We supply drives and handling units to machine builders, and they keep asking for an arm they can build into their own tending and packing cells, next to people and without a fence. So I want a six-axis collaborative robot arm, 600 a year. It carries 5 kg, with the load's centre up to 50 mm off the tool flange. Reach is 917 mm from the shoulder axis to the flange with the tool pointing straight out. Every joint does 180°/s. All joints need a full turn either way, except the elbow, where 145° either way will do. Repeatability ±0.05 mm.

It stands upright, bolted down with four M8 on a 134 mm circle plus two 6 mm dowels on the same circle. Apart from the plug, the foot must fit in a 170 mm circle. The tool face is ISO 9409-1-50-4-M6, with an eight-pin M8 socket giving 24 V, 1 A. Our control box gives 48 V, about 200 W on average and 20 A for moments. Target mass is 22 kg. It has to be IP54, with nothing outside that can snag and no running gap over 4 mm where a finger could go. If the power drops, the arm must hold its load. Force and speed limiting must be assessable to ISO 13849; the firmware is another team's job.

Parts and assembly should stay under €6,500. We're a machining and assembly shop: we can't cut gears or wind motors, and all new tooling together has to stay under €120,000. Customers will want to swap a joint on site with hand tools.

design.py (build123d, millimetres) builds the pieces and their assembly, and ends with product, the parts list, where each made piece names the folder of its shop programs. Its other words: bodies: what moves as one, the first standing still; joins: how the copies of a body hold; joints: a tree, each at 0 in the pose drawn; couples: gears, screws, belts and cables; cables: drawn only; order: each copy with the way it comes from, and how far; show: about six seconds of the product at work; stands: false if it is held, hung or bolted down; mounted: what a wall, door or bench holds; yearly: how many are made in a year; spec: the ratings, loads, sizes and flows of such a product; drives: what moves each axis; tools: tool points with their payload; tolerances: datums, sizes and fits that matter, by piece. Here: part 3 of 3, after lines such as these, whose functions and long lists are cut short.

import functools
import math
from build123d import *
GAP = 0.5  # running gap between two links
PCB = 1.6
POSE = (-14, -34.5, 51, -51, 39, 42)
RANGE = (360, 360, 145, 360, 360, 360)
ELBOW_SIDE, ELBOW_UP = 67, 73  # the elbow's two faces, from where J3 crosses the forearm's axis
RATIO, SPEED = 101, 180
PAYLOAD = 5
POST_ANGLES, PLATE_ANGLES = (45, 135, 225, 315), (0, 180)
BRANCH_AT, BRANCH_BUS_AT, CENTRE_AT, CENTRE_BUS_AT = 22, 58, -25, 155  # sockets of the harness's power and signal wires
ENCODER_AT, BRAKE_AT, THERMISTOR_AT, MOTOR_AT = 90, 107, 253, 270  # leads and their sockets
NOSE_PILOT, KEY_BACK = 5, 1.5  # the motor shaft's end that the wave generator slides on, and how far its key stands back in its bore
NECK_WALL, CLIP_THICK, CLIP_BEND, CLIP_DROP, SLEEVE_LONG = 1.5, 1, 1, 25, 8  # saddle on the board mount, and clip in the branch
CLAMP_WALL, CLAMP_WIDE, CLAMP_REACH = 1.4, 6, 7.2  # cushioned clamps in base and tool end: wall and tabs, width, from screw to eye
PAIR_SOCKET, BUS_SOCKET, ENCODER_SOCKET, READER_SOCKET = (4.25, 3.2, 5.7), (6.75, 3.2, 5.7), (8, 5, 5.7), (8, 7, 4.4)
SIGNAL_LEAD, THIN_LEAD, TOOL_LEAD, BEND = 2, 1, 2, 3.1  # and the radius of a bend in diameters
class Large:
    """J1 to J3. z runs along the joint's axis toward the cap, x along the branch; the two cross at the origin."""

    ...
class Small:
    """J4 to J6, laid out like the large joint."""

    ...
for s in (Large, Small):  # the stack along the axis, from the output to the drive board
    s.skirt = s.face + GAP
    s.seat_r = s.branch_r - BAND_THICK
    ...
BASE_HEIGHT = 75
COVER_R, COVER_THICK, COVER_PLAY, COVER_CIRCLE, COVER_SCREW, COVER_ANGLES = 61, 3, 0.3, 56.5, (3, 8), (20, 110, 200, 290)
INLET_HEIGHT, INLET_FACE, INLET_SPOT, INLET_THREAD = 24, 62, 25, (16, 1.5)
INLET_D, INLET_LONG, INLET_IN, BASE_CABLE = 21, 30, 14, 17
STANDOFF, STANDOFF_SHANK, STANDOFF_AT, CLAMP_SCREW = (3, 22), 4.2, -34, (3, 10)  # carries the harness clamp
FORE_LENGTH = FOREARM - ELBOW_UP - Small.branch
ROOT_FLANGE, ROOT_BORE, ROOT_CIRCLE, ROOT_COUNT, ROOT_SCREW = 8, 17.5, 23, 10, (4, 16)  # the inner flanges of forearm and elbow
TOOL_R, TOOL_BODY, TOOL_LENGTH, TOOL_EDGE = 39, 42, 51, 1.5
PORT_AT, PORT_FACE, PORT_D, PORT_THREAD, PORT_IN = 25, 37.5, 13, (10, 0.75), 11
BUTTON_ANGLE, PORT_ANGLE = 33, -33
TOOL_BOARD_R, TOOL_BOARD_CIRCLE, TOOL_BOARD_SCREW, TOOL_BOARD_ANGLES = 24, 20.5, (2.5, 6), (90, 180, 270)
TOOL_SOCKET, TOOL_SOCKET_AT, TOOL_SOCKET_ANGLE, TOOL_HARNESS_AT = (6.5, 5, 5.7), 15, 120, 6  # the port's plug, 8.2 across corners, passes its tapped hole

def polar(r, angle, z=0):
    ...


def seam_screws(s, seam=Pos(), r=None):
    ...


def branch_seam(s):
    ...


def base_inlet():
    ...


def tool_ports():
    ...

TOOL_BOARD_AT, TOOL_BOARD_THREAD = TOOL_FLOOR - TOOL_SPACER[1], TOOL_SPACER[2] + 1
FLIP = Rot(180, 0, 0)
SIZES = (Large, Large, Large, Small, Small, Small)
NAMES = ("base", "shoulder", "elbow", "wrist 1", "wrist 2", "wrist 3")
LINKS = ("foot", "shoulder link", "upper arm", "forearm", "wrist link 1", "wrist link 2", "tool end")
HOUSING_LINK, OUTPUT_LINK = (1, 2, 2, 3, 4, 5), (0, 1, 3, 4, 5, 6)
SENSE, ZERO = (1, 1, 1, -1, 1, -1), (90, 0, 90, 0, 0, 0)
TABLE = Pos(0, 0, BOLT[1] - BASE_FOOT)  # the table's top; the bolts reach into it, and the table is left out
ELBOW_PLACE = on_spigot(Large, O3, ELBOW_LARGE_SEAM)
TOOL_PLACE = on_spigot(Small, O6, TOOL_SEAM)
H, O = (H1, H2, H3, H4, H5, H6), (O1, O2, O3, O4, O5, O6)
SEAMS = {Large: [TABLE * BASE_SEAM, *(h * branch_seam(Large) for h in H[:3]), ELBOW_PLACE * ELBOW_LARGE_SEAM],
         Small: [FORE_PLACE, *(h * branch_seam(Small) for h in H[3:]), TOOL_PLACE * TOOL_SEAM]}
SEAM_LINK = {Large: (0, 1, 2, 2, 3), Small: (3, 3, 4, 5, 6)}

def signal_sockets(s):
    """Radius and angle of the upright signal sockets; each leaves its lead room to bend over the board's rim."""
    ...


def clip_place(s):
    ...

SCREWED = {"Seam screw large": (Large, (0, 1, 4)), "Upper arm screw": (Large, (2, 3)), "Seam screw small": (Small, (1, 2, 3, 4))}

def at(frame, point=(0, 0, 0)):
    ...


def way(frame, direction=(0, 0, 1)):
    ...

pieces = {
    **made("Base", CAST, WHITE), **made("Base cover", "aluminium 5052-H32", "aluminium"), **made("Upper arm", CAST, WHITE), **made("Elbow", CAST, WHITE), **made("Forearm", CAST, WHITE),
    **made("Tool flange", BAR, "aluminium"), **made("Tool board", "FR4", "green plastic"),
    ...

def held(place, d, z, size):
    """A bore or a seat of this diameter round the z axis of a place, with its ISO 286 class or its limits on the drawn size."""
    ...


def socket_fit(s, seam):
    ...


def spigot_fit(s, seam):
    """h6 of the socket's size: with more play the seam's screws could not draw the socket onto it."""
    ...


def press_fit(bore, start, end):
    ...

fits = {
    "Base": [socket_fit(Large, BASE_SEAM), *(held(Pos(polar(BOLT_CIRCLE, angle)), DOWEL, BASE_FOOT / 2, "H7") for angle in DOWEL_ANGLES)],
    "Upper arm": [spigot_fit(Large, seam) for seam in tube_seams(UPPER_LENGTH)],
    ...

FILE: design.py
for s in (Large, Small):
    fits[f"Housing {s.name}"] = [socket_fit(s, branch_seam(s))]
    fits[f"Output flange {s.name}"] = [spigot_fit(s, Pos(0, 0, s.face)), held(Pos(), s.tail_bearing[0], (s.tube_front + s.hub_floor) / 2, "H7")]
    fits[f"Hollow shaft {s.name}"] = [press_fit(s.tail_bearing[0], s.tube_front, s.hub_floor)]
    fits[f"Motor shaft {s.name}"] = [press_fit(s.shaft_end, s.gear_front + NOSE_PILOT, s.bearing_at)]

# ---------------------------------------------------------------- bodies, joins and the order of assembly
COUNT = {"Motor bearing inner ring": 2, "Motor bearing outer ring": 2, "Lower spacer": 4, "Board screw": 4, "Module screw": 2, "Plate screw": 2,
         "Brake screw": 3, "Reader spacer": 3, "Reader screw": 3, "Cap screw": 3, "Bus socket": 2}
ON_ROTOR = ("Motor shaft", "Rotor", "Wave generator", "Brake disc", "Motor encoder ring", "Motor ring shim", "Motor ring screw", "Motor bearing inner ring")
ON_OUTPUT = ("Output flange", "Hollow shaft", "Liner", "Circular spline", "Cross-roller inner ring", "Output encoder ring", "Output ring screw", "Tail bearing inner ring", "Output screw",
             "Output ring shim", "Felt ring", "Front seal")
DRIVE_SOCKETS = [f"{kind} socket" for kind in ("Branch", "Centre", "Motor", "Bus", "Brake", "Thermistor", "Encoder")]
ON_SEAM = ("Seam band", "Seam O-ring", "Clocking screw")
ON_HOUSING = [kind for kind in (name[:-len(" large")] for name in pieces if name.endswith(" large")) if kind not in (*ON_ROTOR, *ON_OUTPUT, *ON_SEAM, "Seam screw")]
SOCKET_OF = {Large: ("Base-1", "Housing large-1", "Housing large-2", "Housing large-3", "Elbow-1"), Small: ("Elbow-1", "Housing small-1", "Housing small-2", "Housing small-3", "Tool flange-1")}


def copies(s, n, *kinds):
    """The copies of these kinds in the nth joint or seam of a size."""
    count = {**COUNT, "Gear screw": s.gear_count, "Output screw": s.output_count}
    return [f"{kind} {s.name}-{n * count.get(kind, 1) + k + 1}" for kind in kinds for k in range(count.get(kind, 1))]


def of(j, *kinds):
    """The same in joint j. The wrist's thinner bundle starts in J3, which has a grip bush to suit."""
    return ["Elbow grip bush-1" if name == "Grip bush large-3" else name for name in copies(SIZES[j], j % 3, *kinds)]


def numbered(name, count):
    return [f"{name}-{k + 1}" for k in range(count)]


def radial_screws(s, n):
    """The screws round the nth seam of a size."""
    return [f"{name}-{seams.index(n) * s.seam_count + k + 1}" for name, (size, seams) in SCREWED.items() if size is s and n in seams for k in range(s.seam_count)]


TOOL_SOCKETS, ROOT_SCREWS = ["Tool harness socket-1", "Button socket-1", "Tool lead socket-1"], numbered("Forearm screw", ROOT_COUNT)
HOLDERS, FUSES = numbered("Fuse holder", 3), [*numbered("Arm fuse", 2), "Wrist fuse-1"]
bodies = {link: [] for link in LINKS}
bodies["foot"] += ["Base-1", "Base cover-1", "Base connector-1", "Cover O-ring-1", "Standoff-1", "Base harness clamp-1", "Clamp screw-1", *numbered("Cover screw", 4), *numbered("Base bolt", 4)]
bodies["upper arm"] += ["Upper arm-1"]
bodies["forearm"] += ["Elbow-1", "Forearm-1", *ROOT_SCREWS]
bodies["tool end"] += ["Tool flange-1", "Tool board-1", "Guiding button-1", "Tool port-1", "Tool harness clamp-1", *TOOL_SOCKETS, *numbered("Tool board spacer", 3), *numbered("Tool board screw", 3)]
joins = [[socket, "Tool board-1", "solder"] for socket in TOOL_SOCKETS] + [["Standoff-1", "Base cover-1", "press"]]
joints, couples, drives = [], [], []
for s in (Large, Small):
    for n, link in enumerate(SEAM_LINK[s]):
        bodies[LINKS[link]] += copies(s, n, *ON_SEAM) + radial_screws(s, n)
        joins += [[*copies(s, n, "Seam band"), SOCKET_OF[s][n], "press"]]  # stretched into its groove

for j, (s, name) in enumerate(zip(SIZES, NAMES)):
    carrier, motor, axis = LINKS[HOUSING_LINK[j]], f"{name} rotor", way(H[j], (0, 0, SENSE[j]))
    bodies[carrier] += of(j, *ON_HOUSING)
    bodies[LINKS[OUTPUT_LINK[j]]] += of(j, *ON_OUTPUT)
    bodies[motor] = of(j, *ON_ROTOR)
    for kind, seat, how in (("Stator", "Motor housing", "glue"), ("Rotor", "Motor shaft", "glue"), ("Liner", "Hollow shaft", "glue"), ("Gasket", "Housing", "glue"),
                            ("Thermal pad", "Board mount", "glue"), ("Wave generator", "Motor shaft", "press"), ("Motor bearing inner ring", "Motor shaft", "press"),
                            ("Hollow shaft", "Output flange", "press"), ("Tail bearing inner ring", "Hollow shaft", "press"), ("Lip seal", "Motor housing", "press"),
                            ("Front seal", "Output flange", "press"), ("Lead bush", "Bearing plate", "press"), ("Grip bush", "Board mount", "press"),
                            ("Bush tie", "Board mount", "tie"), ("Bush tie", "Grip bush", "tie"), ("Clip tie", "Cable clip", "tie"), ("Clip tie", "Grip sleeve", "tie"),
                            ("Reader socket", "Encoder board", "solder"), *((socket, "Drive board", "solder") for socket in DRIVE_SOCKETS)):
        joins += [[copy, *of(j, seat), how] for copy in of(j, kind)]
    if s is Large:
        bodies[carrier] += [HOLDERS[j], FUSES[j]]
        joins += [[HOLDERS[j], *of(j, "Drive board"), "solder"], [FUSES[j], HOLDERS[j], "press"]]
    rides = HOUSING_LINK[j] > OUTPUT_LINK[j]  # J1 and J2 carry their own motors round
    joints += [{"name": name, "type": "hinge", "on": LINKS[j], "moves": LINKS[j + 1], "at": at(H[j], (0, 0, (s.race_front + s.race_back) / 2)), "axis": axis, "range": [-RANGE[j] - POSE[j], RANGE[j] - POSE[j]],
                "holds_by": of(j, "Flexspline", "Circular spline")},  # their teeth hold the link while the brake locks the wave generator
               {"name": motor, "type": "hinge", "on": carrier, "moves": motor, "at": at(H[j]), "axis": axis}]
    couples += [{"follows": motor, "drive": name, "ratio": -RATIO if rides else RATIO, "between": of(j, "Wave generator", "Flexspline" if rides else "Circular spline"), "unit": True}]
    drives += [{"joint": name, "by": of(j, "Stator", "Rotor"), "rated": s.rated, "peak": s.peak, "speed": SPEED, "brake": True}]


def put(names, frame=Pos(), direction=(0, 0, 1), travel=40):
    return {"put": list(names), "from": way(frame, direction), "travel": travel}


def build_joint(j):
    """A joint is built on the bench, and goes into the arm as one unit."""
    name = NAMES[j]
    behind = lambda names, travel=110: put(names, H[j], (0, 0, 1), travel)
    in_front = lambda names, travel=110: put(names, H[j], (0, 0, -1), travel)
    front, rear = zip(of(j, "Motor bearing inner ring"), of(j, "Motor bearing outer ring"))
    return [
        {"group": f"{name} shaft", "steps": [{"put": of(j, "Motor shaft")}, behind(of(j, "Rotor")), behind(rear)]},
        {"group": f"{name} output", "steps": [{"put": of(j, "Output flange")}, behind(of(j, "Hollow shaft"), 30), behind(of(j, "Liner"), 140), behind(of(j, "Front seal"), 140),
                                              {"put": of(j, "Felt ring"), "in_place": "opened"}]},  # the felt is stretched into its groove
        {"group": f"{name} reader", "steps": [{"put": of(j, "Encoder board")}, behind(of(j, "Reader socket"), 10)]},
        {"group": f"{name} driver", "steps": [{"put": of(j, "Drive board")}, behind(of(j, *DRIVE_SOCKETS) + HOLDERS[j:j + 1], 25)]},
        {"group": f"{name} joint", "steps": [
            {"put": of(j, "Motor housing")}, in_front(front), {"put": of(j, "Retaining ring"), "in_place": "wound"}, behind(of(j, "Stator")),
            behind([f"@{name} shaft"]), in_front(of(j, "Lip seal")),  # the seal follows the shaft, so that a sleeve can back the inner ring while the shaft is pressed in
            behind(of(j, "Wave spring")), behind(of(j, "Bearing plate")), behind(of(j, "Plate screw")), behind(of(j, "Lead bush")), in_front(of(j, "Gear O-ring", "Housing O-ring")),
            in_front(of(j, "Flexspline", "Cross-roller outer ring", "Cross-roller inner ring", "Circular spline")), behind(of(j, "Module screw")), in_front(of(j, "Wave generator")),
            in_front([f"@{name} output"], 160), in_front(of(j, "Output screw")), behind(of(j, "Brake body", "Brake disc")), behind(of(j, "Brake screw")),
            behind(of(j, "Motor ring shim")), behind(of(j, "Motor encoder ring")), put(of(j, "Motor ring screw"), H[j], (1, 0, 0), 50),
            behind(of(j, "Reader spacer")), behind([f"@{name} reader"]), behind(of(j, "Reader screw")),
            behind(of(j, "Output ring shim")), behind(of(j, "Output encoder ring")), put(of(j, "Output ring screw"), O[j], (1, 0, 0), 50), behind(of(j, "Tail bearing inner ring", "Tail bearing outer ring")),
            behind(of(j, "Board mount")), behind(of(j, "Lower spacer", "Thermal pad")),
            # the joint's leads lie up the mount's wall with their plugs over its roof while the housing's throat passes; the drive board follows, and comes off first for service
            behind(of(j, "Housing"), 160), behind(of(j, "Gear screw")), behind([f"@{name} driver"]), behind(of(j, "Board screw")[1:])]}]


def close_joint(j):
    """With the joint at the middle of its range, the harness is tied down at both of its ends here, and the cap goes on."""
    behind, tied = (lambda names: put(names, H[j], travel=70)), (lambda kind: {"put": of(j, kind), "in_place": "tied"})
    return [{"group": f"{NAMES[j]} clip", "steps": [{"put": of(j, "Cable clip")}, put(of(j, "Grip sleeve"), H[j] * clip_place(SIZES[j]), (1, 0, 0), 10), tied("Clip tie")]},
            behind([f"@{NAMES[j]} clip"]), behind(of(j, "Board screw")[:1]), behind(of(j, "Grip bush")), tied("Bush tie"), *(behind(of(j, kind)) for kind in ("Gasket", "Cap", "Cap screw"))]


def close_seam(s, n, newcomer, carries_spigot):
    seam = SEAMS[s][n]
    # the forearm's screws go down the tube on a long straight driver, before the wrist closes it
    screws = [put([name], place, travel=20) for name, place in zip(radial_screws(s, n), seam_screws(s, seam))] or [put(ROOT_SCREWS, seam, travel=FORE_LENGTH + 50)]
    # the band waits on the neighbouring link until the screws are in, and is then stretched over them
    return [*(put(names, seam, (0, 0, 1 if carries_spigot else -1)) for names in (copies(s, n, "Seam O-ring"), [newcomer])), put(copies(s, n, "Clocking screw"), seam, (1, 0, 0), 20),
            *screws, {"put": copies(s, n, "Seam band"), "in_place": "opened"}]


order = [
    {"group": "cover", "steps": [{"put": ["Base cover-1"]}, put(["Standoff-1"], FLIP, travel=30)]},
    {"put": ["Base-1"]}, put(["Base connector-1"], base_inlet()), *(put(names, FLIP) for names in (["Cover O-ring-1"], ["@cover"], numbered("Cover screw", 4))),
    *(put(names, travel=90) for names in (["Base harness clamp-1"], ["Clamp screw-1"], numbered("Base bolt", 4))),
    *(step for j in range(6) for step in build_joint(j)),
    {"group": "tool electronics", "steps": [{"put": ["Tool board-1"]}, put(TOOL_SOCKETS, TOOL_PLACE * FLIP)]},
    # button and port are screwed in with their leads hanging free; the board follows, and the leads are plugged in from the open end
    {"group": "tool", "steps": [{"put": ["Tool flange-1"]}, *(put([name], TOOL_PLACE * place) for name, place in zip(("Guiding button-1", "Tool port-1"), tool_ports())),
                                *(put(names, TOOL_PLACE * FLIP, travel=50) for names in (numbered("Tool board spacer", 3), ["@tool electronics"], ["Tool harness clamp-1"], numbered("Tool board screw", 3)))]},
    *close_seam(Large, 0, "@base joint", True), *close_seam(Large, 1, "@shoulder joint", True), *close_seam(Large, 2, "Upper arm-1", True), *close_seam(Large, 3, "@elbow joint", False),
    *close_seam(Large, 4, "Elbow-1", False), *close_seam(Small, 0, "Forearm-1", True), *close_seam(Small, 1, "@wrist 1 joint", False), *close_seam(Small, 2, "@wrist 2 joint", False),
    *close_seam(Small, 3, "@wrist 3 joint", False), *close_seam(Small, 4, "@tool", False),
    *(put([name], frame, travel=25) for name, frame in zip(FUSES, H)),
    *(step for j in range(6) for step in close_joint(j)),
]


def bent(corners, r):
    """Points and headings along straight runs whose corners are bent to the radius r."""
    corners = [Vector(corner) for corner in corners]
    points = [(corners[0], corners[1] - corners[0])]
    for before, corner, after in zip(corners, corners[1:], corners[2:]):
        heading, onward = (corner - before).normalized(), (after - corner).normalized()
        turn, toward = math.acos(heading.dot(onward)), (onward - heading * heading.dot(onward)).normalized()
        start = corner - heading * r * math.tan(turn / 2)
        points += [(start + heading * r * math.sin(t) + toward * r * (1 - math.cos(t)), heading * math.cos(t) + toward * math.sin(t)) for t in (0, turn / 2, turn)]
    points.append((corners[-1], corners[-1] - corners[-2]))
    return [point for point, following in zip(points, points[1:]) if (point[0] - following[0]).length > 0.1] + points[-1:]


def run(link, frame, points):
    return [[LINKS[link], at(frame, point), way(frame, Vector(heading).normalized())] for point, heading in points]


def backward(points):
    return [[link, point, [-v for v in heading]] for link, point, heading in points[::-1]]


def cable(d, points, finish="black rubber"):
    return {"d": d, "finish": finish, "through": points}


def from_upright(s, name, d):
    """The corners of a lead from the top of a signal socket to where it falls past the board's rim."""
    (r, angle), top = signal_sockets(s)[name], s.board_top + BUS_SOCKET[2]
    return [polar(r, angle, top), polar(r, angle, top + BEND * d), polar(s.beside, angle, top + BEND * d)]


def from_lying(s, size, angle, d):
    """The same from the mouth of a right-angle socket."""
    mouth, z = s.pin_r - 1.5 + size[1], s.board_top + size[2] / 2
    return [polar(mouth, angle, z), polar(s.sleeve_r + 1.75 * d, angle, z)]


POWER, SIGNAL = 1, -1  # the two halves of the harness, and the side of the axis on which each lies


def wire(s, side):
    return s.power_wire if side == POWER else SIGNAL_LEAD


def aside(s, side):
    """The two halves touch, as the grips press them together."""
    return side * wire(s, -side) / 2


def through_shaft(j, side):
    """From the centre socket through the grip bush and down the hollow shaft, to the output flange."""
    s, bundle = SIZES[j], SIZES[min(j + 1, 5)]
    r, off, top = BEND * wire(bundle, side), aside(bundle, side), s.board_top + (s.centre_socket if side == POWER else BUS_SOCKET)[2]
    arch = max(top, s.bush_top) + r
    corners = [polar(radius, CENTRE_AT, z) for radius, z in ((side * s.centre_r, top), (side * s.centre_r, arch), (off, arch), (off, s.grip_at))]
    return run(HOUSING_LINK[j], H[j], bent(corners, r)) + run(OUTPUT_LINK[j], O[j], [((off, 0, s.tube_front - GAP), (0, 0, -1))])


def through_branch(j, side):
    """From the branch socket down through the clip, in a slack bow round the motor, and out along the branch."""
    s, clip = SIZES[j], POST_ANGLES[0]
    d, off, eye_r = wire(s, side), aside(s, side), s.post_circle + s.clip_eye
    start = from_lying(s, s.branch_socket, BRANCH_AT, d) if side == POWER else from_upright(s, "branch", d)
    eye, high = polar(eye_r, clip) + polar(off, clip - 90), s.board_top - CLIP_DROP + SLEEVE_LONG / 2
    fall = Vector(start[-1].X, start[-1].Y, s.board_at - 10)
    corners = [*start, fall, eye + Vector(0, 0, high + 6), eye + Vector(0, 0, off), polar(eye_r + 3, clip / 2, off), (s.beside + 1, 0, off), (s.branch - s.spigot - 2 * GAP, 0, off)]
    return run(HOUSING_LINK[j], H[j], bent(corners, BEND * d))


def harness(side):
    """Seven sections of loose, fine-stranded wires, from the base connector to the tool board."""
    large, small, finish = wire(Large, side), wire(Small, side), "red rubber" if side == POWER else "grey rubber"
    off, mouth = aside(Large, side), BASE_HEIGHT - Large.spigot - 3
    level = COVER_PLAY + STANDOFF[1] + CLAMP_WALL / 2 - off
    base = bent([(INLET_IN - INLET_FACE, 0, level), (off, 0, level), (off, 0, mouth)], WIDE_BEND)
    off = aside(Small, side)
    elbow = bent([(-off, ELBOW_SIDE - Large.socket - 3, 0), (-off, 0, 0), (-off, 0, ELBOW_UP)], WIDE_BEND)
    # a loose spiral in the tool end adds to the length that twists; it ends in the clamp
    low, plug_top = Small.socket + BEND * SIGNAL_LEAD + GAP, TOOL_BOARD_AT - PCB - BUS_SOCKET[2]
    eye, level, high = TOOL_BOARD_CIRCLE + CLAMP_REACH + off, TOOL_BOARD_AT - PCB - CLAMP_WALL / 2, plug_top - BEND * SIGNAL_LEAD
    spiral = [polar(r + off, angle, low) for r, angle in TOOL_SPIRAL]
    tool = bent([(off, 0, Small.socket), (off, 0, low), *spiral, (-eye, 8, level), (-eye, -8, level), (5 - eye, -15 - off, high + 1), (-TOOL_HARNESS_AT, -side, high), (-TOOL_HARNESS_AT, -side, plug_top)], BEND * small)
    sections = [(large, run(0, TABLE, base) + backward(through_shaft(0, side))), (large, through_branch(0, side) + backward(through_shaft(1, side))),
                (large, through_branch(1, side) + backward(through_branch(2, side))), (small, through_shaft(2, side) + run(3, ELBOW_PLACE, elbow) + backward(through_branch(3, side))),
                *((small, through_shaft(j, side) + backward(through_branch(j + 1, side))) for j in (3, 4)), (small, through_shaft(5, side) + run(6, TOOL_PLACE, tool[1:]))]
    return [cable(d, points, finish) for d, points in sections]


def joint_leads(j):
    """Motor, thermistor, brake and encoder leads: out through the gates of the mount, and in a bow over the board's rim to sockets on its top."""
    s = SIZES[j]
    low, level, across = s.stack_end + s.winding, s.plate_back + BEND * s.motor_wire + 1, polar(1, MOTOR_AT + 90)
    phases, thermistor = across * (s.motor_lead - s.motor_wire) / 4, across * (THIN_LEAD - s.motor_lead) / 2
    start = from_lying(s, s.motor_socket, MOTOR_AT, s.motor_wire)
    motor = [*start, *(polar(r, MOTOR_AT, z) + phases for r, z in ((-start[-1].Y, level), (s.lead_r, level), (s.lead_r, low)))]
    sensor = [*from_upright(s, "thermistor", THIN_LEAD), polar(s.beside, THERMISTOR_AT, s.board_at - 3),
              *(polar(r, MOTOR_AT, z) + thermistor for r, z in ((s.beside, level + 7), (s.beside, level), (s.lead_r, level), (s.lead_r, low)))]
    brake = [*from_upright(s, "brake", THIN_LEAD), polar(s.beside, BRAKE_AT, s.board_at - 3), *(polar(r, ENCODER_AT, z) for r, z in ((s.beside, level + 4), (s.beside, level - 3), (s.brake_r, level - 3)))]
    encoder = [*from_upright(s, "encoder", SIGNAL_LEAD), *(polar(r, ENCODER_AT, s.reader_top + READER_SOCKET[2] / 2) for r in (s.beside, s.ring_r + 1 + READER_SOCKET[1]))]
    leads = ((s.motor_wire, motor, "orange"), (THIN_LEAD, sensor, "white"), (THIN_LEAD, brake, "red"), (SIGNAL_LEAD, encoder, "grey"))
    return [cable(d, run(HOUSING_LINK[j], H[j], bent(corners, BEND * d)), f"{colour} rubber") for d, corners, colour in leads]


def tool_lead(angle, d):
    """From the back of the button or the port, in a service loop of 50 mm through the output flange's dish, to its socket."""
    socket, r, high = math.copysign(TOOL_SOCKET_ANGLE, angle), PORT_FACE - PORT_IN - BEND * TOOL_LEAD - GAP, PORT_AT - 2 * BEND * TOOL_LEAD - GAP
    corners = [polar(PORT_FACE - PORT_IN, angle, PORT_AT), polar(r, angle, PORT_AT), polar(r, angle, high), polar(r + 1, (angle + socket) / 2, high),
               polar(TOOL_SOCKET_AT, socket, high), polar(TOOL_SOCKET_AT, socket, TOOL_BOARD_AT - PCB - TOOL_SOCKET[2])]
    return cable(d, run(6, TOOL_PLACE, bent(corners, BEND * TOOL_LEAD)), "grey rubber")


INLET_END, WIDE_BEND, TOOL_SPIRAL = INLET_FACE + INLET_LONG, 25, ((21, 60), (26, 100), (28, 135))
# Three rails of 48 V come from the control box through the base cable and connector, and run from drive board to drive board with one return and a CAN pair:
#   MOTOR feeds the bridges alone: 4 A in use, and the controller plans each move within 20 A. 2 x 2.5 mm2 behind 20 A fuses as far as J3, then 2 x 0.5 mm2 behind J3's 7.5 A fuse.
#   SAFE (0.85 A) feeds the six 48 V brake coils and each board's 12 V gate supply, and nothing else does. No motor can feed it back.
#   AUX (0.7 A) stays on: each board makes 5 V (0.3 A) and 3.3 V from it, and the tool board 24 V (1 A) for the tool port. The box fuses SAFE and AUX at 1 A.
#   SAFE and AUX have a suppressor on each board, and reach each converter through a resistor that damps the cable's ringing; the tool board has a damping capacitor.
# Stop: the hand unit's button opens SAFE and MOTOR in the box, each by two contacts. The gate drivers lock out and all six brakes close, whatever the processors do.
#   The box's braking chopper lies on the arm's side of the contactors, and each drive board has a suppressor on MOTOR.
#   To free someone, a hold-to-run key at the box closes SAFE alone: one brake at a time is released while the bridges have no supply.
# Motors: three half bridges with dead time in their drivers, through the motor lead; 19 A rms at peak torque in 3 x 2 mm2 of PTFE wire on J1 to J3, 4 A in 3 x 0.5 mm2 on J4 to J6.
#   A thermistor in each winding (through its own lead) and one at each bridge let the drive derate and stop.
# Brakes: a low-side switch with a fast clamp and read-back on the drive board, through the brake lead. Its driver takes both its supply and its input from SAFE, so it opens as SAFE falls.
# Encoders: two nonius read heads on the encoder board, each on an SPI of its own through the encoder lead. Each has a ferroelectric memory, which does not wear, for its zero and turn count.
# Force and speed are limited in two channels. The controller reads the motor's head; a second processor, the monitor, with its own regulator and clock, reads the output's head.
#   Both read three Kelvin-wired shunts and check their sum, compare results over a wire of their own, and report to the box on CAN, which opens SAFE if either objects or falls silent.
#   The controller stops its joint by the drivers' enable, and trips on its comparators; the monitor stops it by the 12 V supply; either closes the brake.
# Guiding button and tool port: inputs and outputs of the tool board, each through its lead. The last section of the harness carries AUX, the return and CAN only.
# The CAN pair has a TVS array at each of its sockets, and ends in 120 ohms in the control box and on the tool board; 48 V needs no protective earth.
# Each section that twists is clamped at both ends: tied into the saddle of the joint's mount, and to the next joint's clip or in the clamp of base or tool end.
# The harness is made and tested with its plugs on: they pass the liners one after the other. Wires that lie side by side are drawn as one, and header and plug as one block
cables = [
    cable(BASE_CABLE, run(0, TABLE, [((-INLET_END, 0, INLET_HEIGHT), (-1, 0, 0)), ((-200, 0, INLET_HEIGHT + 6), (-1, -0.05, 0.02)), ((-330, -25, BASE_CABLE / 2 + 1), (-1, -0.4, -0.1))])),
    *harness(POWER), *harness(SIGNAL), *(lead for j in range(6) for lead in joint_leads(j)), tool_lead(BUTTON_ANGLE, THIN_LEAD), tool_lead(PORT_ANGLE, TOOL_LEAD),
]


def move(angles, seconds, **more):
    return {"move": {name: angle - drawn for name, angle, drawn in zip(NAMES, angles, POSE)}, "seconds": seconds, **more}


product = {
    "name": "Six-axis collaborative robot arm, 5 kg",
    "yearly": 600,
    "pieces": pieces,
    "tolerances": {name: {"features": features} for name, features in fits.items()},
    "bodies": bodies,
    "joins": joins,
    "joints": joints,
    "couples": couples,
    "drives": drives,
    "tools": [{"on": "Tool flange-1", "at": at(TOOL_PLACE, (0, 0, TOOL_LENGTH)), "payload_kg": PAYLOAD}],
    "cables": cables,
    "order": order,
    "show": [move((-70, 15, 80, -5, 90, -140), 1.6), move((-70, 32, 92, -34, 90, -140), 0.6), move((-70, 15, 80, -5, 90, -140), 0.5), move((40, 25, 60, 5, 90, 225), 2.1, steady=True),
             move((40, 42, 72, -24, 90, 225), 0.6), move(POSE, 1.6)],
    "stands": False,
    "mounted": ["Base-1", *numbered("Base bolt", 4)],
    "spec": {"grams": 22000, "volts": 48, "watts": 200, "ip": 54, "mates": [["Tool flange-1", "PCD 50"]],
             "loads": [{"on": "Tool flange-1", "newtons": round(PAYLOAD * 9.81), "way": [0, 0, -1]}]},
}
